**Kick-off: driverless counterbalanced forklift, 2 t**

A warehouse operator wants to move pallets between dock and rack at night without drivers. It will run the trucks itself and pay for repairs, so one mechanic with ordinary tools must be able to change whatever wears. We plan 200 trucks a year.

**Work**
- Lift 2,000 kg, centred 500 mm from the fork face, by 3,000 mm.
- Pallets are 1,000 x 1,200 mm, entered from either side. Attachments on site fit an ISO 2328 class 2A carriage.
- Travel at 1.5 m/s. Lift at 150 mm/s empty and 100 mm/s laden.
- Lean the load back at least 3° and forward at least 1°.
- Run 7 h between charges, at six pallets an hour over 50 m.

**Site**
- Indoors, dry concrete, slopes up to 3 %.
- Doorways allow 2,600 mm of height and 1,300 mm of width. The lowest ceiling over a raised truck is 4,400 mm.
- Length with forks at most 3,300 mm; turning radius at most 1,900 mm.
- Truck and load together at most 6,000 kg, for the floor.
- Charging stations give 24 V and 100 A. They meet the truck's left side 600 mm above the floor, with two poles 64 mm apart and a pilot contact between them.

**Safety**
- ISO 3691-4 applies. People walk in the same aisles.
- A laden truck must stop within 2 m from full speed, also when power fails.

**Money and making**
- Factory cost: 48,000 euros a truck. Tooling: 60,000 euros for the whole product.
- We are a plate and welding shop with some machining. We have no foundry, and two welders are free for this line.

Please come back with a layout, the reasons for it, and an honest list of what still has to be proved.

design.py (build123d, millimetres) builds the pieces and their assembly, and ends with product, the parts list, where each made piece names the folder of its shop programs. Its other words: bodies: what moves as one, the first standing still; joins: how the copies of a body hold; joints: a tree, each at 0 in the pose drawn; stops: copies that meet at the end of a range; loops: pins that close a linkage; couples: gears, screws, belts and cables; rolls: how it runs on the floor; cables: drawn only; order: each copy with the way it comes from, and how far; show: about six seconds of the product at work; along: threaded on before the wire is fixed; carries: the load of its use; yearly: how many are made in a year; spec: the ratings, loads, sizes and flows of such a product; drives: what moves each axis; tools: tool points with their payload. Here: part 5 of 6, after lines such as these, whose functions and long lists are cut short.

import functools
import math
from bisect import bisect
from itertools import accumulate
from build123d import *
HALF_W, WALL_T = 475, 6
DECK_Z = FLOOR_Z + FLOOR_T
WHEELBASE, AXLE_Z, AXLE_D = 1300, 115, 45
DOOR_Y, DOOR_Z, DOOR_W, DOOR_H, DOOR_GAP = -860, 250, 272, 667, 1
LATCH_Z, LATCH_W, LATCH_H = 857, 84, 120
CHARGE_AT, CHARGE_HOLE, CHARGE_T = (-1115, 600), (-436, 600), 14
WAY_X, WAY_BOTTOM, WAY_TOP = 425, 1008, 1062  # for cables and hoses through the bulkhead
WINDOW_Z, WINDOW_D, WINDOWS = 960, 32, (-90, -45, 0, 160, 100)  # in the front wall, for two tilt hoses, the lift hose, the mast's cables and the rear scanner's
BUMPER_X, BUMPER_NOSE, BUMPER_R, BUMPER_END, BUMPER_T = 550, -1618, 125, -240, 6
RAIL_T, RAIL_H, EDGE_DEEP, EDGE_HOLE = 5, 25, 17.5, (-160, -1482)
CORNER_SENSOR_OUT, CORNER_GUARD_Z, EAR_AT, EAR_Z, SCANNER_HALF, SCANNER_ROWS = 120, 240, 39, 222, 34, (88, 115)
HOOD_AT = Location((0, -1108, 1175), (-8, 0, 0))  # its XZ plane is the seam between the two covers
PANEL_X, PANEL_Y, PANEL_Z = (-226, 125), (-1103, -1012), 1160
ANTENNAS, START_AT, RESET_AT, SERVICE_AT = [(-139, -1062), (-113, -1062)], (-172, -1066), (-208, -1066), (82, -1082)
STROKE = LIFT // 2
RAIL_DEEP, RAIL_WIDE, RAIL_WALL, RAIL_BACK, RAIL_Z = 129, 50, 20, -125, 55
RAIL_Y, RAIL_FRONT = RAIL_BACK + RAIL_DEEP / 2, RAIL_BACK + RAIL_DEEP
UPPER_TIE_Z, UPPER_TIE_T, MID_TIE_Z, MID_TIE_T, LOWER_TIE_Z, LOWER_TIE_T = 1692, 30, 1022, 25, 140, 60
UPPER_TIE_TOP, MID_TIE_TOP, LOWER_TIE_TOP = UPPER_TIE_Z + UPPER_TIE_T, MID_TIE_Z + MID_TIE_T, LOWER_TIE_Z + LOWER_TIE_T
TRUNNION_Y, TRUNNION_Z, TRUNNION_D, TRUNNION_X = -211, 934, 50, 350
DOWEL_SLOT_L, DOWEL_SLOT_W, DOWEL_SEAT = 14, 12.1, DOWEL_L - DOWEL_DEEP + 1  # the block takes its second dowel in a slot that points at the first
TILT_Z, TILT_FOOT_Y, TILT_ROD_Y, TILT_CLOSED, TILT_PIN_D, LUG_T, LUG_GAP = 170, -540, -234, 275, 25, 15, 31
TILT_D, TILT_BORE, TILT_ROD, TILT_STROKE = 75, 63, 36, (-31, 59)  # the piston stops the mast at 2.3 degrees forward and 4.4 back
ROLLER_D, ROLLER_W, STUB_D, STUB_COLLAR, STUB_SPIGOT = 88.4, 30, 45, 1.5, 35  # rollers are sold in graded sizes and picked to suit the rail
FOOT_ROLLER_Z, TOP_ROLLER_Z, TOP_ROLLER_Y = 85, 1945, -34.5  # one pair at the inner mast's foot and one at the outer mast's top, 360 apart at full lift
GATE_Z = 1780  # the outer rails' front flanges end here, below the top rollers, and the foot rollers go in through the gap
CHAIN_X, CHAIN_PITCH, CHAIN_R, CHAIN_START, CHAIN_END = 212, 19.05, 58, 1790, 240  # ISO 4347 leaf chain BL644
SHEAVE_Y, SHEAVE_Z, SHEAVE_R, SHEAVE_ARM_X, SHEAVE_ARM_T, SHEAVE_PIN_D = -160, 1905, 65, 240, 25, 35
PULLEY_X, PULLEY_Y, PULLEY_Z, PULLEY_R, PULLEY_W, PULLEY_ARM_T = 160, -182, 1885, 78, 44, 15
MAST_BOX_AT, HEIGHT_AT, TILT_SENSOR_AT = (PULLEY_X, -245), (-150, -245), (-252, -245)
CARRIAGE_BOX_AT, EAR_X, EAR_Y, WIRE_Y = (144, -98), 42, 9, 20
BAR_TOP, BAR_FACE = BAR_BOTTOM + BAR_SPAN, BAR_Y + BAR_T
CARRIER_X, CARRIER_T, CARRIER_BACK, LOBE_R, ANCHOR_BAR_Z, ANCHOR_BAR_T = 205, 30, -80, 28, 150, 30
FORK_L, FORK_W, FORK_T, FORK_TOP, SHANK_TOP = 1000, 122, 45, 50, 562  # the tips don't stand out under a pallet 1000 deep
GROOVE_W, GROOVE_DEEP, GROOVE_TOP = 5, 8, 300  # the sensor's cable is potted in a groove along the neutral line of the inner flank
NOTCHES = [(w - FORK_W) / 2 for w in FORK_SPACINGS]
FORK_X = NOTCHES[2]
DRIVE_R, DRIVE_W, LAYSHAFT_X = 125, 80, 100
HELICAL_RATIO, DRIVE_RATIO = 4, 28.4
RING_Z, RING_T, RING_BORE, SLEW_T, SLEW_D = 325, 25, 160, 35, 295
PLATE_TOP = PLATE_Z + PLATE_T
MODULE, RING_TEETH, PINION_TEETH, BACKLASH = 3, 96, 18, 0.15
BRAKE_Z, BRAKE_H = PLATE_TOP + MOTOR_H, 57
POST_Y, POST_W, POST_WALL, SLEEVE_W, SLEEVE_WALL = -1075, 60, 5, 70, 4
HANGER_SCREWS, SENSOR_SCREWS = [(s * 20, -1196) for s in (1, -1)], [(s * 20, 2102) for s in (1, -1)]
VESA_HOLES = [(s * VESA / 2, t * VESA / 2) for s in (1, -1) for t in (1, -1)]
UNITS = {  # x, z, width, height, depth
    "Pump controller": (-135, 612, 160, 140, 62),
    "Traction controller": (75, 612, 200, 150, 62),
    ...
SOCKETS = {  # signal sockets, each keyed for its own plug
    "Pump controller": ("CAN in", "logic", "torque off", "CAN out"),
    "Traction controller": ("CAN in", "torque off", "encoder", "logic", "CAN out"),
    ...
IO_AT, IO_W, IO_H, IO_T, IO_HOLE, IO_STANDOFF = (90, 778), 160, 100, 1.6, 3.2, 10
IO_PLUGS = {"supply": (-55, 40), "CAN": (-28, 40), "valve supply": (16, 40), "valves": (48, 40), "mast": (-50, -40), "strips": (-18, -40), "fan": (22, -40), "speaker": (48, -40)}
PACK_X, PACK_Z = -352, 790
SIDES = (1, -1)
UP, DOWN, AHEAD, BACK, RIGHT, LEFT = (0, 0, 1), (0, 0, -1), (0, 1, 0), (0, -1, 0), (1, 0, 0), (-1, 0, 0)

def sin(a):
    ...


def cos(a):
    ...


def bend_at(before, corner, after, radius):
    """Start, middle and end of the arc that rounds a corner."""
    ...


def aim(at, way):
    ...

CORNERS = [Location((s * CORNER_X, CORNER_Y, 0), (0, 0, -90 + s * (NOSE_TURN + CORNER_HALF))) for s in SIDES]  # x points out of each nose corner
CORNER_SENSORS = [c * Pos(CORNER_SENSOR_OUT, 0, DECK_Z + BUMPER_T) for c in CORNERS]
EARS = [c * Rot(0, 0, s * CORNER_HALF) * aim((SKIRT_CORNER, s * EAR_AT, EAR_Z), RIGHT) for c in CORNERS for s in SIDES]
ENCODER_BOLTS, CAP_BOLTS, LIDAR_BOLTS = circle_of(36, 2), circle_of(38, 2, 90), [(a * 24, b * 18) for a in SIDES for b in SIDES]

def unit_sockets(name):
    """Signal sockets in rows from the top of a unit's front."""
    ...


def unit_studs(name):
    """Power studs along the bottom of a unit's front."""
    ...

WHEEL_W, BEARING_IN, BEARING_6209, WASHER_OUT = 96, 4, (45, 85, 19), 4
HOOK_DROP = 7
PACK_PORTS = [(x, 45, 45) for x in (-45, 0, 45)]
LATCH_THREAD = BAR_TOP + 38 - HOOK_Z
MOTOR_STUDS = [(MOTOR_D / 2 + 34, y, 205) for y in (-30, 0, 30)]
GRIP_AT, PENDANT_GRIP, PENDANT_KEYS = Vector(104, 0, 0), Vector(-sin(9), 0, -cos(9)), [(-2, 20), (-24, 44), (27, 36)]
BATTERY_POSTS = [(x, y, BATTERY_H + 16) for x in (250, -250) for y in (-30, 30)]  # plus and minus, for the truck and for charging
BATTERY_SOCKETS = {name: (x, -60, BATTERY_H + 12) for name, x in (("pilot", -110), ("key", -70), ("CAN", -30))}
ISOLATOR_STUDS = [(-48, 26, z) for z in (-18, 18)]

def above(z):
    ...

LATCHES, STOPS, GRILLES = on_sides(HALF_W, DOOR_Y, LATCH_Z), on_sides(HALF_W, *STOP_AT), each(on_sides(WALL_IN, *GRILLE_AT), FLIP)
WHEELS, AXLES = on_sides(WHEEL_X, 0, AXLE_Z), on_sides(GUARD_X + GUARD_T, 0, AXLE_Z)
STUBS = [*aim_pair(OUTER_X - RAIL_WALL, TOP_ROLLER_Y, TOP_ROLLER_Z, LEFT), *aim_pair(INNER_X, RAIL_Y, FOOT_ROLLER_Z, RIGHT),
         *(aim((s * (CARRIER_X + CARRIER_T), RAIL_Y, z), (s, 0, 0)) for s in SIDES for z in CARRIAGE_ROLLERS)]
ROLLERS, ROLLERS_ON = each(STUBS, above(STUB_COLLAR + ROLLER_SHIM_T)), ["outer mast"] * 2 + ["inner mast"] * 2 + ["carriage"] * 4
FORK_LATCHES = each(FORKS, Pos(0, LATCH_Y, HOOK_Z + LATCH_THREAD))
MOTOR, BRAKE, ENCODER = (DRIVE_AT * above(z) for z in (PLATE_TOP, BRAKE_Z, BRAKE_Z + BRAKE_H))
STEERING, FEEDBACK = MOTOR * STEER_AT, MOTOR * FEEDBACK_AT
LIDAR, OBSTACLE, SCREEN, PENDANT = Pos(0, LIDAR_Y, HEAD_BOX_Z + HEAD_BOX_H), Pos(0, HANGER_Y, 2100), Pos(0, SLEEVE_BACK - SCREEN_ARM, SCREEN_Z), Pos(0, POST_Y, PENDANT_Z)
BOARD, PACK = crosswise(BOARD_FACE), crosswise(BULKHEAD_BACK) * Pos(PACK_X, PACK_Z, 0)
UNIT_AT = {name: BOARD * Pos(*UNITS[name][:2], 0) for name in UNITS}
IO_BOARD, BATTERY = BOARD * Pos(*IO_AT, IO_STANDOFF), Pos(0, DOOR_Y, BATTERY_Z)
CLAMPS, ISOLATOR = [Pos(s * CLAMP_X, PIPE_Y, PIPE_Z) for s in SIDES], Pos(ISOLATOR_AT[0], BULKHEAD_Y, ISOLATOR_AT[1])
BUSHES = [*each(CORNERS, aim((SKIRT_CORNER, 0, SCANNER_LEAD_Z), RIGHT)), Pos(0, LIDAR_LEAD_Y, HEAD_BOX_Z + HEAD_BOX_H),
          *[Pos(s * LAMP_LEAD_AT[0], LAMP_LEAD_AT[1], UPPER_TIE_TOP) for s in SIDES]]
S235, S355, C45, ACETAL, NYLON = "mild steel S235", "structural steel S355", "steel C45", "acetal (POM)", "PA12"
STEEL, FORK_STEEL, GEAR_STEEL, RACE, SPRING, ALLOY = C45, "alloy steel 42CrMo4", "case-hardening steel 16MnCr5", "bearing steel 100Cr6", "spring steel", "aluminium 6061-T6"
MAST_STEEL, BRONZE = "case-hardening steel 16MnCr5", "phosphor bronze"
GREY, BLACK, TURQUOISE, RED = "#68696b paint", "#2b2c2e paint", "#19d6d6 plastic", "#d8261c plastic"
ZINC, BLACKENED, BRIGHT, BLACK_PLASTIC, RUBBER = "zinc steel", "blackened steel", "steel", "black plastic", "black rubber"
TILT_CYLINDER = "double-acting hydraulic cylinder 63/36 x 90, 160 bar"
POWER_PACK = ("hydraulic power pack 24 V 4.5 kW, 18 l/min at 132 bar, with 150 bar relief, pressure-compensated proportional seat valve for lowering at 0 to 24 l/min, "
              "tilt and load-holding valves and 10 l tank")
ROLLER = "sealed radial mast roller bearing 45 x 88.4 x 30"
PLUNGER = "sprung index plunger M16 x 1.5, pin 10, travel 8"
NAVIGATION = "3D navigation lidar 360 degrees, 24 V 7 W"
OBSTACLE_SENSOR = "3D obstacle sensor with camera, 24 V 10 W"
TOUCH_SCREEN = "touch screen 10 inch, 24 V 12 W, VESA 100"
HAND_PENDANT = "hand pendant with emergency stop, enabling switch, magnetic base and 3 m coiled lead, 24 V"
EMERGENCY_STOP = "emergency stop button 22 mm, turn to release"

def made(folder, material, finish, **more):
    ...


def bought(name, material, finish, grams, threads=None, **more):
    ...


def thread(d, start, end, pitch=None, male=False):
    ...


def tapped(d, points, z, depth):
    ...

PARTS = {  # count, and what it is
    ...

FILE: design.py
    "Clamp screw": (4, {"bought": "ISO4762 M6x35", "finish": BLACKENED}),
    "Tilt barrel": (1, bought(TILT_CYLINDER, STEEL, BLACK, 4700)),
    "Tilt rod": (1, bought(TILT_CYLINDER, STEEL, "chrome", 2700)),
    "Tilt pin": (2, made("tilt_pin", C45, BLACKENED)),
    "Tilt circlip": (2, bought("shaft circlip DIN 471 25 x 1.2", SPRING, BLACKENED, 2, flexible=True)),
    "Power pack": (1, bought(POWER_PACK, STEEL, BLACK, 36000)),
    "Pack screw": (4, {"bought": "ISO4762 M10x25"}),
    # inner mast
    "Inner rail": (2, made("inner_rail", MAST_STEEL, BLACK)),
    "Rail wing": (2, made("rail_wing", MAST_STEEL, BLACK)),
    "Inner tie": (1, made("inner_tie", S355, BLACK)),
    "Head plate": (1, made("head_plate", S355, BLACK)),
    "Head band": (1, made("head_band", S355, BLACK)),
    "Wire eye": (1, bought("eye screw M6 x 9", STEEL, ZINC, 9, [thread(6, (0, 0, 0), (0, 0, 9), male=True)])),
    "Sheave arm": (2, made("sheave_arm", S355, BLACK)),
    "Pulley arm": (1, made("pulley_arm", S355, BLACK)),
    "Chain keeper": (2, made("chain_keeper", S355, BLACK)),
    "Roller stub": (8, made("roller_stub", S355, BLACK)),
    "Roller shim": (8, bought("pack of shim rings DIN 988, 45 x 55", SPRING, BRIGHT, 9)),
    "Roller inner ring": (8, bought(ROLLER, RACE, BRIGHT, 250)),
    "Roller outer ring": (8, bought(ROLLER, RACE, BLACKENED, 770)),
    "Thrust plug": (8, made("thrust_plug", BRONZE, "bronze")),
    "Sheave pin": (2, made("sheave_pin", S355, BLACK)),
    "Sheave": (2, made("sheave", C45, "#55565a paint")),
    "Sheave bearing inner ring": (2, bought("double-row ball bearing 3207-2RS, 35 x 72 x 27", RACE, BRIGHT, 180)),
    "Sheave bearing outer ring": (2, bought("double-row ball bearing 3207-2RS, 35 x 72 x 27", RACE, BLACKENED, 260)),
    "Bore circlip": (2, bought("bore circlip DIN 472 72 x 2.5", SPRING, BLACKENED, 17, flexible=True)),
    "Sheave circlip": (2, bought("shaft circlip DIN 471 35 x 1.5", SPRING, BLACKENED, 4, flexible=True)),
    "Pulley pin": (1, made("pulley_pin", C45, BLACKENED)),
    "Cable pulley": (1, made("cable_pulley", ACETAL, BLACK_PLASTIC)),
    "Pulley circlip": (1, bought("shaft circlip DIN 471 25 x 1.2", SPRING, BLACKENED, 2, flexible=True)),
    # chains
    "Chain end": (4, bought("leaf chain BL644, 19.05 pitch, end links", STEEL, BLACKENED, 270)),
    "Mast anchor": (2, bought("leaf chain anchor bolt BL644, M16 x 210", STEEL, BLACKENED, 380, [thread(16, (0, 0, -210), (0, 0, -32), male=True)])),
    "Carriage anchor": (2, bought("leaf chain anchor bolt BL644, M16 x 135", STEEL, BLACKENED, 260, [thread(16, (0, 0, -135), (0, 0, -32), male=True)])),
    "Anchor sleeve": (2, made("anchor_sleeve", S355, BLACKENED)),
    "Mast anchor nut": (4, {"bought": "ISO4032 M16", "finish": BLACKENED}),
    "Carriage anchor nut": (4, {"bought": "ISO4032 M16", "finish": BLACKENED}),
    # carriage
    "Upper bar": (1, made("upper_bar", S355, BLACK)),
    "Lower bar": (1, made("lower_bar", S355, BLACK)),
    "Roller plate": (2, made("roller_plate", S355, BLACK)),
    "Anchor bar": (1, made("anchor_bar", S355, BLACK)),
    "Backrest block": (2, made("backrest_block", S355, BLACK)),
    "Backrest frame": (1, made("backrest_frame", S235, BLACK)),
    "Backrest rail": (1, made("backrest_rail", S235, BLACK)),
    "Backrest bar": (6, made("backrest_bar", S235, BLACK)),
    "Backrest leg": (2, made("backrest_leg", S235, BLACK)),
    "Backrest bolt": (4, {"bought": "ISO4017 M12x30"}),
    "Pallet camera": (1, bought("3D pallet camera 24 V 6 W", ALLOY, BLACK, 380)),
    "Camera screw": (2, {"bought": "ISO4762 M5x12"}),
    "Carriage box": (1, bought("sealed distribution box, 3 x M12", ALLOY, BLACK, 260)),
    "Carriage box screw": (2, {"bought": "ISO4762 M5x12"}),
    "Fork stop": (4, {"bought": "ISO4762 M10x16"}),
    # forks
    "Right fork": (1, made("right_fork", FORK_STEEL, GREY)),
    "Left fork": (1, made("left_fork", FORK_STEEL, GREY)),
    "Upper hook": (2, made("upper_hook", S355, GREY)),
    "Lower hook": (2, made("lower_hook", S355, GREY)),
    "Fork latch": (2, bought(PLUNGER, STEEL, BLACKENED, 70, [thread(16, (0, 0, 0), (0, 0, -LATCH_THREAD), 1.5, True)])),
    "Latch pin": (2, bought(PLUNGER, STEEL, BLACK_PLASTIC, 60)),
    "Tip sensor": (2, bought("photoelectric distance sensor with PNP output, 24 V 0.5 W, in a metal case", "zinc", BLACK, 20)),
    "Tip screw": (4, {"bought": "ISO4762 M3x16"}),
    # sensor post
    "Post foot": (1, made("post_foot", S235, GREY)),
    "Post screw": (4, {"bought": "ISO4762 M8x20"}),
    "Lower post": (1, made("lower_post", S235, GREY)),
    "Post sleeve": (1, made("post_sleeve", S235, GREY)),
    "Grommet": (1, bought("push-in cable grommet 8 x 16, for 4 mm wall", "rubber EPDM", RUBBER, 2)),
    "Cable bush": (5, bought("split cable bush 7 x 16 x 12", "rubber EPDM", RUBBER, 3)),
    "Upper post": (1, made("upper_post", S235, GREY)),
    "Window grommet": (1, bought("rectangular cable grommet 32 x 30, for 5 mm wall", "rubber EPDM", "#68696b plastic", 3)),
    "Sleeve screw": (4, {"bought": "ISO7380 M5x10", "finish": BLACKENED}),
    "Sensor plate": (1, made("sensor_plate", S235, GREY)),
    "Sensor head": (1, made("sensor_head", NYLON, GREY)),
    "Head insert": (4, {"bought": "INSERT M4x8"}),
    "Head screw": (4, {"bought": "ISO7380 M4x12"}),
    "Lidar": (1, bought(NAVIGATION, ALLOY, "#b9bcc0 paint", 235, tapped(3, LIDAR_BOLTS, 0, 8))),
    "Lidar dome": (1, bought(NAVIGATION, "PC", "#1f8fe0 plastic", 30)),
    "Lidar screw": (4, {"bought": "ISO4762 M3x10"}),
    "Sensor hanger": (1, made("sensor_hanger", S235, GREY)),
    "Hanger screw": (2, {"bought": "ISO7380 M5x8"}),
    "Obstacle sensor": (1, bought(OBSTACLE_SENSOR, ALLOY, "#66676a paint", 1300, [thread(5, (x, 0, z - 2100), (x, -12, z - 2100)) for x, z in SENSOR_SCREWS])),
    "Sensor camera": (1, bought(OBSTACLE_SENSOR, ALLOY, "#8b8c8f paint", 200)),
    "Sensor screw": (2, {"bought": "ISO7380 M5x12"}),
    "Screen arm": (1, made("screen_arm", S235, GREY)),
    "Arm screw": (2, {"bought": "ISO7380 M4x8"}),
    "Touch screen": (1, bought(TOUCH_SCREEN, ALLOY, "#55565a paint", 1100, [thread(4, (x, 0, z), (x, -9, z)) for x, z in VESA_HOLES])),
    "Screen glass": (1, bought(TOUCH_SCREEN, "glass", "#121a2a plastic", 80)),
    "Screen screw": (4, {"bought": "ISO7380 M4x10"}),
    "Pendant holder": (1, made("pendant_holder", S235, GREY)),
    "Holder screw": (2, {"bought": "ISO7380 M4x8"}),
    "Pendant": (1, bought(HAND_PENDANT, "ABS", "#f0c419 plastic", 480)),
    "Pendant face": (1, bought(HAND_PENDANT, "ABS", "#c9cacc plastic", 31)),
    "Pendant key": (3, bought(HAND_PENDANT, "ABS", BLACK_PLASTIC, 3)),
    "Pendant button": (1, bought(HAND_PENDANT, "ABS", RED, 25)),
    "Pendant magnet": (2, {"bought": "MAGNET 20x3"}),
    "Post panel": (1, made("post_panel", S235, GREY)),
    "Panel spacer": (2, made("panel_spacer", S235, ZINC)),
    "Spacer screw": (2, {"bought": "ISO4762 M6x65", "finish": BLACKENED}),
    "Antenna": (2, bought("rod antenna 2.4 and 5 GHz, M8 bulkhead foot", "ABS", BLACK_PLASTIC, 18, [thread(8, (0, 0, 0), (0, 0, -14), male=True)])),
    "Antenna nut": (2, {"bought": "ISO4035 M8"}),
    "Start button": (1, bought("key switch 16 mm, off and on, 24 V 2 A", "PA6", BLACK_PLASTIC, 30, [thread(16, (0, 0, 0), (0, 0, -16), 1.5, True)])),
    "Reset button": (1, bought("push button 16 mm, 24 V 2 A", "stainless steel 304", BRIGHT, 45, [thread(16, (0, 0, 0), (0, 0, -16), 1.5, True)])),
    "Service plug": (1, bought("circular socket 16 mm, 10 poles, with its plug", "zinc", BLACK_PLASTIC, 60, [thread(16, (0, 0, 0), (0, 0, -16), 1.5, True)])),
    "Panel nut": (3, {"bought": "ISO4035 M16x1.5"}),
    # electrics
    "Electrical panel": (1, made("electrical_panel", "aluminium 5052-H32", "aluminium")),
    "Panel screw": (4, {"bought": "ISO4762 M6x16"}),
    "Pump controller": (1, bought("pump motor controller 24 V 400 A, CAN, logic supply with precharge, safe torque off", ALLOY, "aluminium", 1700)),
    "Traction controller": (1, bought("AC motor controller 24 V 350 A, CAN, logic supply with precharge, safe torque off", ALLOY, "aluminium", 2200)),
    "Steering controller": (1, bought("servo drive 24 V 60 A, CAN, logic supply with precharge, safe torque off", ALLOY, "aluminium", 800)),
    "Main contactor": (1, bought("contactor 24 V 600 A with mirror contact, coil 0.5 A with suppressor diode 47 V", ALLOY, BLACK_PLASTIC, 1000)),
    "Main fuse": (1, bought("fuse holder with 250 A and 200 A fuses", ALLOY, BLACK_PLASTIC, 480)),
    "Steering fuse": (1, bought("fuse holder with 63 A fuse", ALLOY, BLACK_PLASTIC, 150)),
    "Control fuse": (1, bought("fuse holder with 30 A and 10 A fuses", ALLOY, BLACK_PLASTIC, 180)),
    "Safety controller": (1, bought("safety controller 24 V 12 W, PL e, with speed monitor, six two-channel outputs of 2 A, CAN and Ethernet", ALLOY, "aluminium", 900)),
    "Converter": (1, bought("isolated converter 24 V to 24 V 400 W", ALLOY, "aluminium", 600)),
    "Computer": (1, bought("fanless vehicle computer 24 V 35 W", ALLOY, "aluminium", 1600)),
    "Network switch": (1, bought("Ethernet switch 24 V 6 W, 8 ports with power", ALLOY, BLACK_PLASTIC, 500)),
    "Radio": (1, bought("Wi-Fi client 24 V 6 W", ALLOY, BLACK_PLASTIC, 300)),
    "Unit screw": (24, {"bought": "ISO4762 M4x8"}),
    "Board standoff": (6, bought("hexagon standoff M3 x 10, male and female", "brass C360", "brass", 2, [thread(3, (0, 0, 0), (0, 0, -3.5), male=True), *tapped(3, [(0, 0)], IO_STANDOFF, -7)])),
    "IO board": (1, made("io_board", "FR4", "#1d6b3a plastic")),
    "Board screw": (6, {"bought": "ISO4762 M3x6"}),
    "Stop button": (2, bought(EMERGENCY_STOP, "PA6", "#f0c419 plastic", 30, [thread(22, (0, 0, 0), (0, 0, -16), 1.5, True)])),
    "Stop mushroom": (2, bought(EMERGENCY_STOP, "PA6", RED, 15)),
    "Stop contacts": (2, bought("contact block, 2 NC, 24 V 6 A, on its ring nut", "PA6", BLACK_PLASTIC, 35, [thread(22, (0, 0, -WALL_T), (0, 0, -WALL_T - 11), 1.5)])),
    "Speaker": (1, bought("warning sounder 24 V 7 W with its own amplifier, 92 mm frame", STEEL, BLACK_PLASTIC, 260)),
    "Fan": (1, bought("fan 24 V 3 W, 92 x 25", "PA6", BLACK_PLASTIC, 95)),
    "Grille screw": (4, {"bought": "ISO7380 M4x10"}),
    # covers
    "Nose cover": (1, made("nose_cover", "ABS", TURQUOISE)),

    "Top cover": (1, made("top_cover", "ABS", TURQUOISE)),
    "Right light strip": (1, made("right_light_strip", "PETG", "white plastic")),
    "Left light strip": (1, made("left_light_strip", "PETG", "white plastic")),
    "Strip lamp": (2, bought("self-adhesive LED module 24 V 3 W, 22 mm", "PC", "white plastic", 8)),
    "Right nose lug": (1, made("right_nose_lug", NYLON, BLACK_PLASTIC)),
    "Left nose lug": (1, made("left_nose_lug", NYLON, BLACK_PLASTIC)),
    "Nose hook": (1, made("nose_hook", NYLON, BLACK_PLASTIC)),
    "Lug washer": (2, bought("large washer ISO 7093 M6", STEEL, ZINC, 3)),
    "Lug screw": (2, {"bought": "ISO4762 M6x20"}),
    "Right top lug": (1, made("right_top_lug", NYLON, BLACK_PLASTIC)),
    "Left top lug": (1, made("left_top_lug", NYLON, BLACK_PLASTIC)),
    "Right cover rest": (1, made("right_cover_rest", NYLON, BLACK_PLASTIC)),
    "Left cover rest": (1, made("left_cover_rest", NYLON, BLACK_PLASTIC)),
    "Cover magnet": (2, {"bought": "MAGNET 20x3"}),
    "Lug insert": (2, {"bought": "INSERT M6x12"}),
    "Cover screw": (2, {"bought": "ISO7380 M6x16", "finish": BLACKENED}),
}


def every(*names):
    return [f"{name}-{k + 1}" for name in names for k in range(PARTS[name][0])]


def share(k, of, *names):
    """The k-th of so many equal shares of each piece's copies."""
    return [copy for name in names for copy in every(name)[k * PARTS[name][0] // of:(k + 1) * PARTS[name][0] // of]]


def side(k, *names):
    """The copies on the right (0) or on the left (1)."""
    return share(k, 2, *names)


def joined(how, piece, *others):
    """Joins each copy of a piece to its share of the others' copies."""
    return [[a, b, how] for k, a in enumerate(every(piece)) for name in others
            for b in (every(name) if PARTS[name][0] == 1 else share(k, PARTS[piece][0], name))]


HANDS, BLADES = ("right", "left"), every("Right fork", "Left fork")
RAILS, ROLLER_SEAT = every("Right outer rail", "Left outer rail"), ("Roller stub", "Roller shim", "Roller inner ring", "Thrust plug")
OUTER_MAST = ("Right outer rail", "Left outer rail", "Upper tie", "Strap pad", "Middle tie", "Lower tie", "Mast lug", "Trunnion bracket", "Trunnion", "Cylinder foot", "Foot rib", "Clamp pad", "Right gusset", "Left gusset")
MAST_FITTINGS = ("Right lamp box", "Left lamp box", "Box screw", "Mast lamp", "Lamp nut", "Width lamp", "Lamp screw", "Mast box", "Height encoder", "Tilt sensor", "Mast unit screw",
                 "Pivot inner ring", "Trunnion shim", "Wing pad", "Lift barrel", "Strap liner", "Barrel strap", "Strap bolt", "Burst valve", "Manifold", "Manifold spacer", "Manifold screw", "Pipe union",
                 "Pressure sensor", "Right lift pipe", "Left lift pipe", "Pipe clamp", "Clamp screw", "Mast anchor", "Anchor sleeve", "Mast anchor nut")
GEARBOX_PARTS = ("Gear case", "Input bearing", "Layshaft bearing", "Taper roller bearing", "Lip seal")

BODIES = {
    "chassis": ["Floor plate-1"],
    "steering": every(*GEARBOX_PARTS, "Ring gear", "Slewing inner ring", "Case bolt"),
    "drive wheel": every("Wheel shaft", "Drive wheel", "Drive tyre", "Wheel bolt"),
    "layshaft": every("Layshaft"),
    "rotor": every("Traction rotor", "Input pinion", "Brake disc"),
    "steering pinion": every("Steering shaft", "Steering pinion", "Pinion washer", "Pinion screw"),
    "feedback pinion": every("Encoder shaft", "Feedback pinion", "Hub screw"),
    **{f"{hand} load wheel": side(k, "Wheel centre", "Wheel tread", "Wheel bearing outer ring") for k, hand in enumerate(HANDS)},
    "tilt barrel": every("Tilt barrel"),
    "tilt rod": every("Tilt rod"),
    "outer mast": every(*OUTER_MAST, *MAST_FITTINGS) + share(1, 2, "Tilt pin", "Tilt circlip") + share(0, 2, "Chain end") + every("Cable bush")[3:] + every("Cable clip")[:4] + share(0, 4, *ROLLER_SEAT),
    "inner mast": every("Inner rail", "Rail wing", "Inner tie", "Head plate", "Head band", "Sheave arm", "Pulley arm", "Chain keeper", "Sheave pin", "Sheave bearing inner ring", "Sheave circlip", "Pulley pin",
                        "Pulley circlip", "Lift rod", "Spherical washer", "Washer seat", "Rod washer", "Rod bolt", "Wire eye") + share(1, 4, *ROLLER_SEAT),
    **{f"{hand} sheave": side(k, "Sheave", "Sheave bearing outer ring", "Bore circlip") for k, hand in enumerate(HANDS)},
    "cable pulley": every("Cable pulley"),
    "carriage": every("Upper bar", "Lower bar", "Roller plate", "Anchor bar", "Backrest block", "Backrest frame", "Backrest rail", "Backrest bar", "Backrest leg", "Backrest bolt", "Pallet camera",
                      "Camera screw", "Carriage box", "Carriage box screw", "Fork stop", "Carriage anchor", "Carriage anchor nut") + share(1, 2, *ROLLER_SEAT, "Chain end"),
    **{f"roller {k + 1}": [ring] for k, ring in enumerate(every("Roller outer ring"))},
    **{f"{hand} fork": [BLADES[k]] + side(k, "Upper hook", "Lower hook", "Fork latch", "Tip sensor", "Tip screw") for k, hand in enumerate(HANDS)},
    **{f"{hand} latch pin": side(k, "Latch pin") for k, hand in enumerate(HANDS)},
    **{f"{hand} door bolt": side(k, "Latch bolt") for k, hand in enumerate(HANDS)},
}

# Every screw and nut in metal goes in with medium-strength thread lock, which the joins leave out
JOINS = [
    *joined("weld", "Floor plate", "Leg plate", "Bulkhead", "Drive cheek", "Cross plate", "Front wall", "Right wall", "Left wall", "Skirt", "Side beam", "Floor lug"),
    *joined("weld", "Bulkhead", "Leg plate", "Drive cheek", "Post shelf", "Eye backing", "Right wall", "Left wall"),
    *joined("weld", "Leg plate", "Cross plate", "Front wall", "Sill", "Wheel hood"),
    *joined("weld", "Side beam", "Sill", "Wheel hood"),
    *joined("weld", "Wheel hood", "Guard plate"),
    *[[wall, copy, "weld"] for k, wall in enumerate(every("Right wall", "Left wall")) for copy in every("Front wall", "Skirt", "Post shelf") + side(k, "Side beam", "Lifting eye", "Eye backing", "Door stop")],
    *joined("weld", "Post shelf", "Eye backing"),
    *joined("weld", "Door", "Door hook"),
    *joined("clamp", "Door", "Door latch"),
    *joined("weld", "Bumper deck", "Bumper rail"),
    *joined("glue", "Bumper rail", "Safety edge"),
    *joined("press", "Wheel centre", "Wheel bearing outer ring"),
    *[[channel, copy, "weld"] for k, channel in enumerate(RAILS) for copy in every("Upper tie", "Lower tie") + side(k, "Strap pad", "Trunnion bracket", "Cylinder foot", "Foot rib")],
    *[[channel, pad, "press"] for channel, pad in zip(RAILS, every("Wing pad"))],
    *joined("weld", "Cylinder foot", "Foot rib"),
    *joined("clamp", "Strap liner", "Barrel strap", "Lift barrel"),
    *joined("weld", "Trunnion bracket", "Trunnion", "Middle tie"),
    *joined("weld", "Lower tie", "Mast lug", "Foot rib"),
    *joined("weld", "Middle tie", "Clamp pad"),
    *[[gusset, copy, "weld"] for k, gusset in enumerate(every("Right gusset", "Left gusset")) for copy in ("Upper tie-1", RAILS[k])],
    *joined("press", "Trunnion block", "Pivot outer ring"),
    *joined("press", "Leg plate", "Block dowel"),
    *joined("press", "Bulkhead", "Bulkhead bush"),
    *joined("clamp", "Bulkhead", "Edge trim"),
    *[[wall, bush, "press"] for wall, bush in zip(every("Skirt", "Skirt", "Sensor head", "Upper tie", "Upper tie"), every("Cable bush"))],
    *[[base, clip, "glue"] for base, clip in zip([RAILS[0]] * 2 + [RAILS[1]] * 2 + ["Front wall-1"] * 2, every("Cable clip"))],
    *[[pipe, half, "clamp"] for k, pipe in enumerate(every("Right lift pipe", "Left lift pipe")) for half in side(k, "Pipe clamp")],
    # a union's nut drives a cutting ring into the pipe, and comes undone again
    *[[pipe, f"{union}-{k + 1}", "crimp"] for k, pipe in enumerate(every("Right lift pipe", "Left lift pipe")) for union in ("Pipe union", "Burst valve")],
    *joined("weld", "Inner rail", "Rail wing", "Inner tie", "Head plate", "Sheave arm"),
    *joined("weld", "Head plate", "Head band", "Rail wing", "Sheave arm", "Pulley arm", "Chain keeper"),
    *joined("weld", "Sheave arm", "Sheave pin"),
    *joined("press", "Pulley arm", "Pulley pin"),
    *[[base, stub, "weld"] for base, stub in zip(RAILS + every("Inner rail") + sorted(2 * every("Roller plate")), every("Roller stub"))],
    *joined("press", "Roller stub", "Roller inner ring", "Thrust plug"),
    *joined("press", "Sheave", "Sheave bearing outer ring"),
    *joined("weld", "Roller plate", "Upper bar", "Lower bar", "Anchor bar"),
    *joined("weld", "Upper bar", "Backrest block"),
    *joined("weld", "Backrest frame", "Backrest rail", "Backrest bar", "Backrest leg"),
    *joined("weld", "Backrest rail", "Backrest bar", "Backrest leg"),
    *[[blade, hook, "weld"] for k, blade in enumerate(BLADES) for hook in side(k, "Upper hook", "Lower hook")],
    *joined("weld", "Lower post", "Post foot", "Post sleeve"),
    *joined("weld", "Upper post", "Sensor plate"),
    *joined("press", "Sensor head", "Head insert"),
    *joined("glue", "Pendant", "Pendant magnet"),
    *[[magnet, "Pendant holder-1", "magnet"] for magnet in every("Pendant magnet")],
    *joined("press", "Input pinion", "Traction rotor"),
    # each chain ends on a cross pin through its anchor
    *[[end, anchor, "linked"] for end, anchor in zip(every("Chain end"), every("Mast anchor", "Carriage anchor"))],
    *joined("glue", "Nose cover", "Right light strip", "Left light strip", "Right nose lug", "Left nose lug", "Nose hook"),
    *joined("glue", "Top cover", "Right top lug", "Left top lug", "Right cover rest", "Left cover rest"),
    *[[rest, magnet, "glue"] for rest, magnet in zip(every("Right cover rest", "Left cover rest"), every("Cover magnet"))],
    *[[magnet, "Post shelf-1", "magnet"] for magnet in every("Cover magnet")],
    *[[f"{hand.title()} light strip-1", f"Strip lamp-{k + 1}", "glue"] for k, hand in enumerate(HANDS)],
    *[[f"{hand.title()} top lug-1", f"Lug insert-{k + 1}", "press"] for k, hand in enumerate(HANDS)],
]


def hinge(name, on, moves, at, axis, **more):
    return {"name": name, "type": "hinge", "on": on, "moves": moves, "at": tuple(at), "axis": axis, **more}


def slide(name, on, moves, at, axis, travel, **more):
    return {"name": name, "type": "slide", "on": on, "moves": moves, "at": tuple(at), "axis": axis, "range": travel, **more}


FORK_TRAVEL, LATCH_TRAVEL, BOLT_TRAVEL, STEER_RATIO = (NOTCHES[0] - FORK_X, NOTCHES[-1] - FORK_X), 8, 16, RING_TEETH / PINION_TEETH
JOINTS = [
    hinge("steer", "chassis", "steering", (0, -WHEELBASE, RING_Z + RING_T + 18), UP, range=(-90, 90)),
    hinge("traction", "steering", "drive wheel", (0, -WHEELBASE, DRIVE_R), LEFT),
    hinge("layshaft", "steering", "layshaft", (LAYSHAFT_X, -WHEELBASE, 260), UP),
    hinge("rotor", "chassis", "rotor", MOTOR.position, UP),
    hinge("steering pinion", "chassis", "steering pinion", STEERING.position, UP),
    hinge("feedback pinion", "chassis", "feedback pinion", FEEDBACK.position, UP),
    *[hinge(f"{hand} load wheel", "chassis", f"{hand} load wheel", (at * above(WHEEL_W / 2)).position, LEFT) for hand, at in zip(HANDS, WHEELS)],
    hinge("tilt", "chassis", "outer mast", (0, TRUNNION_Y, TRUNNION_Z), RIGHT, range=(-2, 4), after={"lift": 60}),  # the fork tips must be off the floor
    hinge("tilt barrel", "chassis", "tilt barrel", (0, TILT_FOOT_Y, TILT_Z), RIGHT),
    slide("tilt rod", "tilt barrel", "tilt rod", (0, TILT_ROD_Y - 100, TILT_Z), AHEAD, TILT_STROKE),
    slide("lift", "outer mast", "inner mast", (0, RAIL_Y, RAIL_Z), UP, (0, STROKE)),
    slide("carriage", "inner mast", "carriage", (0, RAIL_Y, RAIL_Z), UP, (0, STROKE)),
    *[hinge(f"{hand} sheave", "inner mast", f"{hand} sheave", (s * CHAIN_X, SHEAVE_Y, SHEAVE_Z), LEFT) for hand, s in zip(HANDS, SIDES)],
    hinge("cable pulley", "inner mast", "cable pulley", (PULLEY_X, PULLEY_Y, PULLEY_Z), LEFT),
    *[hinge(f"roller {k + 1}", ROLLERS_ON[k], f"roller {k + 1}", (at * above(ROLLER_W / 2)).position, LEFT) for k, at in enumerate(ROLLERS)],
    *[slide(f"{hand} fork", "carriage", f"{hand} fork", (s * FORK_X, BAR_FACE, BAR_TOP), (s, 0, 0), FORK_TRAVEL, after={f"{hand} latch": LATCH_TRAVEL},
            holds_by=[f"Latch pin-{k + 1}", "Upper bar-1"]) for k, (hand, s) in enumerate(zip(HANDS, SIDES))],
    *[slide(f"{hand} latch", f"{hand} fork", f"{hand} latch pin", at.position, UP, (0, LATCH_TRAVEL), holds_by="hand") for hand, at in zip(HANDS, FORK_LATCHES)],
    *[slide(f"{hand} door bolt", "chassis", f"{hand} door bolt", (at * above(-22)).position, DOWN, (0, BOLT_TRAVEL), holds_by=side(k, "Latch bolt", "Door latch"))
      for k, (hand, at) in enumerate(zip(HANDS, LATCHES))],
]
STOPS_AT = [
    *[{"joint": "lift", "at": at, "between": ["Lift rod-1", "Lift barrel-1"]} for at in (0, STROKE)],
    *[{"joint": "tilt rod", "at": at, "between": ["Tilt rod-1", "Tilt barrel-1"]} for at in TILT_STROKE],
    *[{"joint": f"{hand} fork", "at": at, "between": [f"Upper hook-{k + 1}", stop]} for k, hand in enumerate(HANDS) for at, stop in zip(FORK_TRAVEL, side(k, "Fork stop"))],
    *[{"joint": f"{hand} latch", "at": 0, "between": side(k, "Latch pin", "Fork latch")} for k, hand in enumerate(HANDS)],
]
COUPLES = [
    {"follows": "layshaft", "drive": "traction", "ratio": DRIVE_RATIO / HELICAL_RATIO, "between": ["Layshaft-1", "Wheel shaft-1"], "unit": True},
    # the motor stands on the chassis, so steering turns its rotor too
    {"follows": "rotor", "drive": "layshaft", "ratio": -HELICAL_RATIO, "between": ["Input pinion-1", "Layshaft-1"], "unit": True},
    {"follows": "steering pinion", "drive": "steer", "ratio": -STEER_RATIO, "between": ["Steering pinion-1", "Ring gear-1"]},
    {"follows": "feedback pinion", "drive": "steer", "ratio": -STEER_RATIO, "between": ["Feedback pinion-1", "Ring gear-1"]},
    {"follows": "carriage", "drive": "lift", "ratio": 1, "cable": True},  # the chains double the inner mast's travel
]


# ================================================================ order of assembly
def put(way, travel, *names):
    """One step for each piece, with all of its copies."""
    return [{"put": every(name), "from": way, "travel": travel} for name in names]


def unit(way, travel, *names):
    """One step for the parts of a bought unit."""
    return [{"put": every(*names), "from": way, "travel": travel}]


def sided(way, travel, *names):
    """A step on the right, and its mirror image on the left."""
    return [{"put": side(k, *names), "from": (s * way[0], *way[1:]), "travel": travel} for k, s in enumerate(SIDES)]


def along_axes(name, places, travel):
    return [{"put": [copy], "from": tuple(at.z_axis.direction), "travel": travel} for copy, at in zip(every(name), places)]


def group(name, steps, **way):
    """What is built aside, and the step that brings it in."""
    return [{"group": name, "steps": steps}, {"put": [f"@{name}"], **way}]


def start(*copies):
    return [{"put": list(copies)}]


def come(way, travel):
    return {"from": way, "travel": travel}


def mirror_step(s, copies, way, travel):
    return {"put": copies, "from": (s * way[0], *way[1:]), "travel": travel}


CHASSIS_STEPS = [
    *start("Floor plate-1"), *put(UP, 200, "Leg plate", "Floor lug"), *put(UP, 900, "Cross plate", "Front wall", "Bulkhead"), *put(UP, 400, "Drive cheek", "Skirt"), *put(UP, 100, "Post shelf"),
    *put(BACK, 120, "Eye backing"), *put(RIGHT, 100, "Right wall"), *put(LEFT, 100, "Left wall"), *put(UP, 900, "Sill"), *sided(RIGHT, 100, "Side beam"), *sided(RIGHT, 150, "Wheel hood"), *sided(RIGHT, 60, "Guard plate"),
    *sided(RIGHT, 60, "Lifting eye"), *sided(LEFT, 40, "Door stop"),
    *[{"put": [slab], "path": [(0, 0, 420), (0, -520, 0)]} for slab in every("Tail slab")], *put(UP, 700, "Slab rod", "Slab nut"), *put(UP, 1100, "Bed slab", "Bed bolt", "Wall slab"), *put(AHEAD, 60, "Wall bolt"),
    *put(DOWN, 60, "Foot nut", "Anti-tip foot"), *put(UP, 40, "Block dowel"),
    {"put": ["Edge trim-1"], "path": [(0, 0, 12), (0, 60, 0)]}, *put(AHEAD, 20, "Hose grommet"), *put(BACK, 40, "Bulkhead bush"), *along_axes("Cable bush", BUSHES, 20)[:2],
    {"put": every("Cable clip")[4:], **come(AHEAD, 20)},
    *put(UP, 120, "Levelling stud"), *[{"put": share(k, 3, "Levelling nut"), **come(UP, 120)} for k in (0, 1)], *put(UP, 1000, "Levelling plate"), {"put": share(2, 3, "Levelling nut"), **come(UP, 120)},
    *put(UP, 1000, "Rear scanner", "Rear scanner screw"),
]
WHEEL_STEPS = [step for k, (hand, s) in enumerate(zip(HANDS, SIDES)) for step in (
    *group(f"{hand} load wheel", [
        *start(*side(k, "Wheel centre", "Wheel tread")),
        mirror_step(s, share(2 * k, 4, "Wheel bearing inner ring", "Wheel bearing outer ring"), LEFT, 40),
        mirror_step(s, side(k, "Wheel sleeve"), RIGHT, 100),
        mirror_step(s, share(2 * k + 1, 4, "Wheel bearing inner ring", "Wheel bearing outer ring"), RIGHT, 40),
        mirror_step(s, share(2 * k, 4, "Wheel washer"), LEFT, 20), mirror_step(s, share(2 * k + 1, 4, "Wheel washer"), RIGHT, 20)], **come(AHEAD, 260)),
    mirror_step(s, side(k, "Load axle"), RIGHT, 180), mirror_step(s, side(k, "Axle screw"), RIGHT, 40))]
DRIVE_STEPS = group("drive unit", [
    *start(*every(*GEARBOX_PARTS, "Wheel shaft", "Layshaft", "Input pinion")), *unit(LEFT, 180, "Drive wheel", "Drive tyre"), *put(LEFT, 100, "Wheel bolt"),
    *put(UP, 60, "Ring gear"), *unit(UP, 60, "Slewing inner ring", "Slewing outer ring"), *put(UP, 90, "Case bolt", "Drive plate", "Slewing bolt"),
    *unit(UP, 120, "Traction stator", "Traction rotor"), *put(UP, 300, "Motor bolt"), *unit(UP, 100, "Brake body", "Brake disc"), *put(UP, 100, "Brake bolt", "Motor encoder", "Encoder screw"),
    *unit(UP, 120, "Steering motor", "Steering shaft"), *put(UP, 300, "Steering bolt"), *put(DOWN, 60, "Steering pinion", "Pinion washer", "Pinion screw"),
    *unit(UP, 120, "Steering encoder", "Encoder shaft"), *put(UP, 100, "Feedback screw"),
    *put(DOWN, 60, "Feedback pinion"), *along_axes("Hub screw", [FEEDBACK * aim((0, 0, 0), RIGHT)], 30),
], **come(UP, 1150)) + put(UP, 150, "Plate bolt")


def on_stubs(body, *names):
    """A step at each roller's place on a body, along the stub."""
    return [{"put": [f"{name}-{k + 1}" for name in names], "from": tuple(at.z_axis.direction), "travel": 60} for k, at in enumerate(STUBS) if ROLLERS_ON[k] == body]


def rollers(body):
    return [*on_stubs(body, "Roller shim"), *on_stubs(body, "Roller inner ring", "Roller outer ring"), *on_stubs(body, "Thrust plug")]


INNER_MAST_STEPS = group("inner mast", [
    *start("Head plate-1"), *put(DOWN, 150, "Head band", "Inner rail", "Sheave arm", "Pulley arm", "Chain keeper"), *sided(RIGHT, 60, "Rail wing"), *put(BACK, 150, "Inner tie"),
    *sided(LEFT, 45, "Sheave pin"), *on_stubs("inner mast", "Roller stub"), *put(DOWN, 30, "Wire eye"), *rollers("inner mast"),
    *[step for k, (hand, s) in enumerate(zip(HANDS, SIDES)) for step in group(f"{hand} sheave", [
        *start(*side(k, "Sheave")), mirror_step(s, side(k, "Sheave bearing inner ring", "Sheave bearing outer ring"), LEFT, 50), mirror_step(s, side(k, "Bore circlip"), LEFT, 20)],
        **come((-s, 0, 0), 45))],
    *sided(LEFT, 20, "Sheave circlip"), *put(DOWN, 200, "Cable pulley"), *put(LEFT, 80, "Pulley pin"), {"put": ["Pulley circlip-1"], "path": [(5, 0, 0), (0, 0, -120)]},
], path=[(0, 0, GATE_Z + ROLLER_D / 2 + 1 - FOOT_ROLLER_Z), (0, 400, 0)])
CARRIAGE_STEPS = group("carriage", [
    *start("Upper bar-1"), *put(BACK, 100, "Roller plate"), *put(AHEAD, 100, "Lower bar"), *put(BACK, 100, "Anchor bar"), *sided(RIGHT, 60, "Backrest block"),
    *on_stubs("carriage", "Roller stub"), *rollers("carriage"),
    {"put": share(0, 2, "Carriage anchor nut"), **come(UP, 60)}, *put(UP, 200, "Carriage anchor"), {"put": share(1, 2, "Carriage anchor nut"), **come(DOWN, 80)},
    *put(BACK, 200, "Pallet camera", "Camera screw"), *put(UP, 100, "Carriage box", "Carriage box screw"),
], **come(DOWN, 500))
MAST_STEPS = group("mast", [
    *start("Upper tie-1"), {"put": RAILS, **come(AHEAD, 150)}, *put(BACK, 150, "Lower tie", "Mast lug", "Trunnion bracket", "Middle tie"), *put(UP, 100, "Clamp pad"), *sided(RIGHT, 100, "Trunnion"),
    *sided(RIGHT, 100, "Cylinder foot"), *sided(RIGHT, 60, "Foot rib"), *sided(RIGHT, 60, "Strap pad"), *put(UP, 300, "Right gusset", "Left gusset"), *on_stubs("outer mast", "Roller stub"),
    *put(AHEAD, 150, "Wing pad"), *rollers("outer mast"), *along_axes("Cable bush", BUSHES, 20)[3:], {"put": every("Cable clip")[:4], **come(BACK, 20)},
    *[step for k, (hand, s) in enumerate(zip(HANDS, SIDES)) for step in group(f"{hand} lift cylinder", [
        *start(*side(k, "Lift barrel", "Lift rod")), {"put": side(k, "Strap liner"), **come(DOWN, 1450)}], path=[(0, 0, 20), (s * 100, 0, 0)])],
    *sided(RIGHT, 60, "Barrel strap"), *sided(RIGHT, 40, "Strap bolt"), *put(UP, 60, "Spherical washer", "Washer seat"), *sided(RIGHT, 60, "Burst valve"),
    *group("manifold", [*start("Manifold-1"), {"put": every("Pipe union")[:2], **come(UP, 40)}, {"put": ["Pipe union-3"], **come(BACK, 40)}, *put(RIGHT, 30, "Pressure sensor"),
                         *put(UP, 20, "Manifold spacer")], **come(DOWN, 100)),
    *put(UP, 90, "Manifold screw"), {"put": every("Pipe clamp")[::2], **come(UP, 30)}, *put(UP, 90, "Right lift pipe", "Left lift pipe"), {"put": every("Pipe clamp")[1::2], **come(UP, 30)}, *put(UP, 50, "Clamp screw"),
    *put(UP, 100, "Mast box", "Height encoder", "Tilt sensor", "Mast unit screw"), *sided(RIGHT, 60, "Width lamp"), *sided(RIGHT, 60, "Lamp screw"),
    *[step for k, hand in enumerate(HANDS) for step in group(f"{hand} lamp box", [
        *start(f"{hand.title()} lamp box-1"), {"put": side(k, "Mast lamp"), **come(UP, 40)}, {"put": side(k, "Lamp nut"), **come(DOWN, 80)}], **come(UP, 320))],
    *put(BACK, 30, "Box screw"),
    {"put": share(0, 2, "Mast anchor nut"), **come(UP, 60)}, *put(UP, 260, "Mast anchor"), *put(DOWN, 130, "Anchor sleeve"), {"put": share(1, 2, "Mast anchor nut"), **come(DOWN, 100)},
    *INNER_MAST_STEPS, *put(UP, 60, "Rod washer", "Rod bolt"), *CARRIAGE_STEPS, {"put": every("Chain end"), "in_place": "threaded"},
    *sided(RIGHT, 80, "Trunnion shim"), *[step for k, (hand, s) in enumerate(zip(HANDS, SIDES)) for step in group(f"{hand} trunnion block", [
        *start(*side(k, "Trunnion block")), mirror_step(s, side(k, "Pivot inner ring", "Pivot outer ring"), LEFT, 60)], **come((s, 0, 0), 80))],
], path=[(0, 0, DOWEL_SEAT), (0, 500, 0)])
FORK_STEPS = [step for k, (hand, s) in enumerate(zip(HANDS, SIDES)) for step in (
    *group(f"{hand} fork", [*start(BLADES[k]), {"put": side(k, "Upper hook", "Lower hook"), **come(BACK, 80)}, *[mirror_step(s, side(k, name), LEFT, 40) for name in ("Tip sensor", "Tip screw")]],
           path=[(-s * FORK_X, 0, 0), (0, 0, 15), (0, 120, 0)]),
    {"put": side(k, "Fork latch", "Latch pin"), **come(UP, 90)})]
ELECTRIC_STEPS = [
    *group("electrical panel", [*start("Electrical panel-1"), *put(BACK, 100, *UNITS, "Unit screw", "Board standoff", "IO board", "Board screw")], **come(BACK, 550)), *put(BACK, 550, "Panel screw"),
    *sided(RIGHT, 40, "Stop button", "Stop mushroom"), *sided(LEFT, 40, "Stop contacts"), *unit(LEFT, 40, "Charging plate", "Charging contact", "Pilot contact"), *put(LEFT, 40, "Charger screw"),
    {"put": ["Speaker-1"], "path": [(-6, 0, 0), (0, -200, 0)]}, *put(RIGHT, 60, "Fan"), *sided(LEFT, 50, "Grille screw"), *put(BACK, 550, "Power pack", "Pack screw"), *put(AHEAD, 60, "Battery isolator", "Isolator screw"),
]
POST_STEPS = [
    *group("lower post", [*start("Post foot-1"), *put(UP, 100, "Lower post", "Post sleeve")], **come(UP, 100)), *put(UP, 60, "Post screw"),
    *group("head", [
        *start("Sensor plate-1"), *put(DOWN, 60, "Upper post"), *put(BACK, 20, "Window grommet"),
        *group("lidar housing", [*start("Sensor head-1"), *put(DOWN, 30, "Head insert"), along_axes("Cable bush", BUSHES, 20)[2], *unit(UP, 40, "Lidar", "Lidar dome"), *put(DOWN, 80, "Lidar screw")], **come(UP, 60)), *put(DOWN, 40, "Head screw"),
        *put(DOWN, 40, "Sensor hanger", "Hanger screw"), *unit(DOWN, 150, "Obstacle sensor", "Sensor camera"), *put(AHEAD, 40, "Sensor screw")], **come(UP, 160)),
    *put(BACK, 30, "Grommet", "Sleeve screw", "Screen arm", "Arm screw"), *unit(BACK, 60, "Touch screen", "Screen glass"), *put(AHEAD, 25, "Screen screw"),
    *put(RIGHT, 40, "Pendant holder", "Holder screw"),
    *group("pendant", [*start(*every("Pendant", "Pendant face", "Pendant key", "Pendant button")), *put(DOWN, 30, "Pendant magnet")], **come(RIGHT, 80)), *put(UP, 30, "Panel spacer"),
    *group("post panel", [*start("Post panel-1"), *put(UP, 40, "Antenna", "Start button", "Reset button", "Service plug"), *put(DOWN, 40, "Antenna nut", "Panel nut")], **come(AHEAD, 150)), *put(UP, 80, "Spacer screw"),
]
BUMPER_STEPS = [
    *group("bumper", [*start("Bumper deck-1"), *put(UP, 60, "Bumper rail", "Safety edge")], **come(BACK, 1400)), *put(UP, 60, "Bumper ledge", "Bumper screw", "Scanner bracket", "Bracket screw"), *put(UP, 160, "Corner scanner"),
    *along_axes("Scanner screw", [c * aim((0, 0, 0), (0, s, 0)) for s in SIDES for c in CORNER_SENSORS for _ in SCANNER_ROWS], 25),
    *put(UP, 60, "Scanner guard"), *along_axes("Guard screw", EARS, 25),
]
COVER_STEPS = [
    *[step for k, (hand, s) in enumerate(zip(HANDS, SIDES)) for step in (
        *group(f"{hand} door", [*start(*side(k, "Door")), mirror_step(s, side(k, "Door hook"), LEFT, 30)],
               turn={"at": (s * HALF_W, DOOR_Y, DOOR_Z), "axis": (0, s, 0), "angle": 3}, path=[(0, 0, 12), (s * 80, 0, 0)]),
        {"put": side(k, "Door latch", "Latch bolt"), "turn": {"at": (s * HALF_W, DOOR_Y, LATCH_Z + LATCH_H / 2 - 4), "axis": (0, -s, 0), "angle": 25}, "path": [(0, 0, -45), (s * 80, 0, 0)]})],
    *group("nose cover", [*start("Nose cover-1"), *put(tuple(Plane(HOOD_AT).y_dir), 300, "Right light strip", "Left light strip", "Strip lamp", "Right nose lug", "Left nose lug", "Nose hook")],
           path=[(0, -1, HOOK_DROP + 1), tuple(Plane(HOOD_AT).y_dir * -600)]),
    *put(UP, 120, "Lug washer", "Lug screw"),
    *group("top cover", [*start("Top cover-1"), *put(DOWN, 100, "Right top lug", "Left top lug", "Right cover rest", "Left cover rest", "Cover magnet"), *sided(RIGHT, 30, "Lug insert")],
           path=[(0, 7.5, 60), (0, 150, 0), (0, 0, 300)]), *sided(RIGHT, 30, "Cover screw"),
]
ORDER = [
    *CHASSIS_STEPS, *WHEEL_STEPS, *ELECTRIC_STEPS, *DRIVE_STEPS,
    *unit(AHEAD, 400, "Tilt barrel", "Tilt rod"), *MAST_STEPS, *[{"put": side(k, "Block bolt"), "path": [(0, 0, 260), (s * 150, 0, 0)]} for k, s in enumerate(SIDES)],
    *[{"put": [pin], "path": [(-75, 0, 0), (0, 0, 450), out]} for pin, out in zip(every("Tilt pin"), ((0, 0, 600), (0, 400, 0)))], *put(RIGHT, 20, "Tilt circlip"),
    *BUMPER_STEPS, *POST_STEPS, *FORK_STEPS, *put(UP, 40, "Fork stop"),
    *group("backrest", [*start("Backrest frame-1"), *put(AHEAD, 60, "Backrest rail", "Backrest bar", "Backrest leg")], **come(AHEAD, 120)), *sided(RIGHT, 50, "Backrest bolt"),
    *put(UP, 1000, "Battery", "Battery screw"), *COVER_STEPS,
]


# ================================================================ cables and hoses
def cable(d, *way, finish=RUBBER, radius=None):
    """A cable along straight runs with round corners. A body's name holds for the corners after it."""
    body, corners = "chassis", []
    for item in way:
        if isinstance(item, str):
            body = item
        else:
            corners.append((body, Vector(item)))
    points = [point for _, point in corners]
    runs = [(b - a).normalized() for a, b in zip(points, points[1:])]
    through = [(corners[0][0], points[0], runs[0])]
    for k in range(1, len(points) - 1):
        into, _, out = bend_at(*points[k - 1:k + 2], radius or 3.4 * d)
        through += [(corners[k][0], into, runs[k - 1]), (corners[k][0], out, runs[k])]
    through.append((corners[-1][0], points[-1], runs[-1]))
    through = [a for a, b in zip(through, through[1:]) if (b[1] - a[1]).length > 0.5] + through[-1:]
    return {"d": d, "finish": finish, "through": [[body, tuple(point), tuple(run)] for body, point, run in through]}


def socket(name, which):
    return (UNIT_AT[name] * Pos(unit_sockets(name)[which])).position


def stud(name, which):
    return (UNIT_AT[name] * Pos(unit_studs(name)[which])).position


def safety(which):
    return socket("Safety controller", which)


def plug(name):
    return (IO_BOARD * Pos(*IO_PLUGS[name], IO_T)).position


def lead(end, lane):
    """From a terminal on the electrical panel straight out to a lane in front of it."""
    return end, (end.X, lane, end.Z)


def patch(d, a, b, lane, finish=RUBBER):
    return cable(d, *lead(a, lane), *lead(b, lane)[::-1], finish=finish)


def to_front(x, lane, across, window):
    """Through the bulkhead, round the shaft in which the battery is hoisted, and out of the front wall."""
    return (x, lane, SLOT_Z), (x, -900, SLOT_Z), (x, across, WINDOW_Z), (window, across, WINDOW_Z), (window, -525, WINDOW_Z)


def to_battery(x, y, which):
    """From behind the bulkhead, through it and down to a socket on the battery's lid."""
    end = (BATTERY * Pos(BATTERY_SOCKETS[which])).position
    return (x, y, SLOT_Z), (x, -1000, SLOT_Z), (x, -1000, end.Z + 60), (end.X, end.Y, end.Z + 60), end


def coiled(d, radius, turns, x, y, z):
    """The points of a close-wound lead that lies along x about its middle; it starts and ends on top."""
    count, pitch = 4 * turns, d + 0.2
    return [["chassis", (x + pitch * (count / 2 - k) / 4, y + radius * sin(90 * k), z + radius * cos(90 * k)), (-pitch / (math.tau * radius), cos(90 * k), -sin(90 * k))] for k in range(count + 1)]


def up_post(x, y, lane):
    return (x, lane, 1010), (x, y, 1050)


def over_pulley(x, y, z, radius, start, end):
    """From the outer mast, over a wheel in the head, to the carriage."""
    return [["outer mast", (x, y - radius, start), UP], *[["inner mast", (x, y - radius * cos(a), z + radius * sin(a)), (0, sin(a), cos(a))] for a in range(0, 181, 45)],
            ["carriage", (x, y + radius, end), DOWN]]


def corner_point(k, out, z):
    return (CORNERS[k] * Pos(out, 0, z)).position


PLUS, SLOT_Z = "red rubber", (WAY_BOTTOM + WAY_TOP) / 2
SWITCH_IN, SWITCH_OUT = ((ISOLATOR * Pos(at)).position for at in ISOLATOR_STUDS)
EDGE_LEAD_Z, RAIL_LEAD_Y, UNDER_TIE = DECK_Z + BUMPER_T - RAIL_H / 2, RAIL_BACK - 4, UPPER_TIE_Z - 7
BATTERY_AT = [(BATTERY * Pos(at)).position for at in BATTERY_POSTS]
PORTS = [(PACK * Pos(at)).position for at in PACK_PORTS]
BOX_X, BOX_Y, BOX_Z = *MAST_BOX_AT, MID_TIE_TOP + 24
HUB_X, HUB_Y, HUB_Z = CARRIAGE_BOX_AT[0], CARRIAGE_BOX_AT[1] + 24, ANCHOR_BAR_Z + ANCHOR_BAR_T + 30
STEER_X, STEER_Y, FEEDBACK_Y = STEERING.position.X, STEERING.position.Y, FEEDBACK.position.Y
GROOVE_X = FORK_X - FORK_W / 2 + GROOVE_DEEP - 3
DRIVES = ("Pump controller", "Traction controller", "Steering controller")
ENCODER_Z, GRIP_END = BRAKE_Z + BRAKE_H + 18, (PENDANT * Pos(GRIP_AT + PENDANT_GRIP * 195)).position
COIL_R, COIL_Y = 15, POST_Y + POST_W / 2 + 19
COIL = coiled(5, COIL_R, 32, 0, COIL_Y, PANEL_Z + COIL_R + 6)
COIL_START, COIL_END, PLUG_TOP = Vector(COIL[0][1]), Vector(COIL[-1][1]), Vector(*SERVICE_AT, PANEL_Z + 83)

# Rails.  Battery: 24 V, 396 A with all loads at their rating and 626 A at their peaks; its own 425 A fuse guards the 600 A isolator, the 600 A contactor and the 120 mm2 leads (19 across).
#         Behind the contactor: pump 250 A and traction 200 A, each in 50 mm2 (13 across), and steering 63 A in 10 mm2.
#         Ahead of it: 10 A for the logic of the three drives, which precharge their capacitors from it and stay awake through a stop; 30 A for the isolated converter,
#         24 V, 16 A, of which 11 are used by computer, switch, safety controller and IO board. The key opens the battery's main relay, and nothing is fed.
#         Charging: 100 A in 25 mm2, to a port that the battery fuses and keeps dead until the station touches the pilot contact. The battery reports to the computer by CAN.
# Drives. Traction motor 130 A, 330 A peak: traction controller, three phases. Steering servo 25 A, 55 A peak: steering controller, one hybrid cable. Pump motor 230 A at
#         52 kN and 75 mm/s: pump controller, which slows a laden lift to 100 mm/s at the forks. CAN runs from the computer through safety controller, drives and IO board to the mast.
# Stop.   Both stop buttons, the pendant's stop and enabling switch, the reset button, the safety edge and the three scanners go to the safety controller. It has its own output
#         of each wheel encoder, and the height by CAN, and from them picks the scanners' fields and limits the speed; forks first and under 300 high, the truck only creeps.
#         Each of its outputs has two channels: torque off at the three drives, the contactor (0.5 A, with its mirror contact read back), the brake (1.3 A) and the valves' supply.
# IO board. Outputs: the lowering valve 1.2 A, the two tilt valves 1 A each, mast lamps, light strips, fan and sounder. With all valves shut, the pump lifts.
#         The lowering valve's current is pulsed and held to its set value by a shunt; with the height encoder it ramps the forks from a creep to 200 mm/s, whatever the load.
#         Inputs, through the mast box: the two tip sensors and the lift pressure. A 3 A fuse on the board guards the leads of lamps, strips, fan, sounder and mast sensors.
# Sensors. Lidar, obstacle sensor, pallet camera and radio take Ethernet and power from the switch. Height encoder and tilt sensor hang on the mast's CAN. The pendant's keys go to the computer.
POWER_CABLES = [
    cable(19, BATTERY_AT[0], (BATTERY_AT[0].X, BATTERY_AT[0].Y, SWITCH_IN.Z), SWITCH_IN, finish=PLUS),
    cable(19, SWITCH_OUT, (270, -990, SWITCH_OUT.Z), (270, -990, SLOT_Z + 10), (270, -1190, SLOT_Z + 10), *lead(stud("Main contactor", "in"), -1190)[::-1], finish=PLUS),
    patch(19, stud("Main contactor", "out"), stud("Main fuse", "in"), -1190, PLUS),
    cable(19, BATTERY_AT[2], (-250, BATTERY_AT[2].Y, 860), (-228, BATTERY_AT[2].Y, SLOT_Z), (-228, -1190, SLOT_Z), *lead(stud("Pump controller", "B-"), -1190)[::-1]),
    patch(13, stud("Main fuse", "traction"), stud("Traction controller", "B+"), -1168, PLUS),
    cable(13, *lead(stud("Main fuse", "pump"), -1182), (230, -1182, 500), (-50, -1168, 500), *lead(stud("Pump controller", "B+"), -1168)[::-1], finish=PLUS),
    patch(13, stud("Pump controller", "B-"), stud("Traction controller", "B-"), -1168),
    patch(8, stud("Main fuse", "in"), stud("Steering fuse", "in"), -1140, PLUS),
    patch(8, stud("Steering fuse", "out"), stud("Steering controller", "B+"), -1152, PLUS),
    cable(8, *lead(stud("Traction controller", "B-"), -1150), (40, -1150, 515), (225, -1150, 515), *lead(stud("Steering controller", "B-"), -1150)[::-1]),
    patch(8, stud("Main contactor", "in"), stud("Control fuse", "in"), -1150, PLUS),
    patch(5, stud("Control fuse", "converter"), stud("Converter", "B+"), -1128, PLUS),
    patch(5, stud("Steering controller", "B-"), stud("Converter", "B-"), -1136),
    *[patch(4, stud("Control fuse", "logic"), socket(name, "logic"), -1142 + 5 * k, PLUS) for k, name in enumerate(DRIVES)],
    *[cable(13, *lead(stud("Traction controller", phase), -1170 - 7 * k), (200 + 16 * k, -1170 - 7 * k, 622), (200 + 16 * k, -WHEELBASE - y, 622), (x, -WHEELBASE - y, PLATE_TOP + z), finish="orange rubber")
      for k, (phase, (x, y, z)) in enumerate(zip("UVW", MOTOR_STUDS))],
    *[cable(13, *lead(stud("Pump controller", pole), -1215 + 40 * k), (-205, -1215 + 40 * k, PACK_Z + 205), (PACK_X + 80, -1215 + 40 * k, PACK_Z + 205), finish=(PLUS, RUBBER)[k]) for k, pole in enumerate(("M+", "M-"))],
    *[cable(10, (-HALF_W + 11, CHARGE_AT[0] + 13, CHARGE_AT[1] + s * 32), (CHARGE_HOLE[0] - 6, -1052, CHARGE_HOLE[1] + s * 8), (CHARGE_HOLE[0] - 6, -930 - s * 25, CHARGE_HOLE[1] + s * 8),
            (-400, post.Y, 740 + s * 20), (post.X, post.Y, 740 + s * 20), post, finish=finish) for s, post, finish in ((1, BATTERY_AT[1], PLUS), (-1, BATTERY_AT[3], RUBBER))],
    cable(4, (14 - HALF_W, *CHARGE_AT), (CHARGE_HOLE[0] + 2, *CHARGE_AT), (CHARGE_HOLE[0] + 7, -1060, CHARGE_HOLE[1]), (CHARGE_HOLE[0] + 7, -1000, CHARGE_HOLE[1]), (-340, -1000, 712),
          *to_battery(-200, 0, "pilot")[2:]),
    cable(5, *lead(socket("Computer", "battery"), -1132), *to_battery(socket("Computer", "battery").X, -1132, "CAN")),
]
PANEL_CABLES = [
    *[patch(5, socket("Converter", name), plug("supply") if name == "IO board" else socket(name, "supply"), -1140 - 6 * k) for k, name in enumerate(SOCKETS["Converter"])],
    patch(5, socket("Computer", "CAN"), safety("CAN in"), -1140), patch(5, safety("CAN out"), socket("Pump controller", "CAN in"), -1140),
    *[patch(5, socket(a, "CAN out"), socket(b, "CAN in"), -1134) for a, b in zip(DRIVES, DRIVES[1:])], patch(5, socket("Steering controller", "CAN out"), plug("CAN"), -1128),
    patch(5, socket("Computer", "Ethernet"), socket("Network switch", "computer"), -1127), patch(5, socket("Network switch", "radio"), socket("Radio", "Ethernet"), -1112),
    patch(5, socket("Network switch", "safety controller"), safety("Ethernet"), -1140),
]
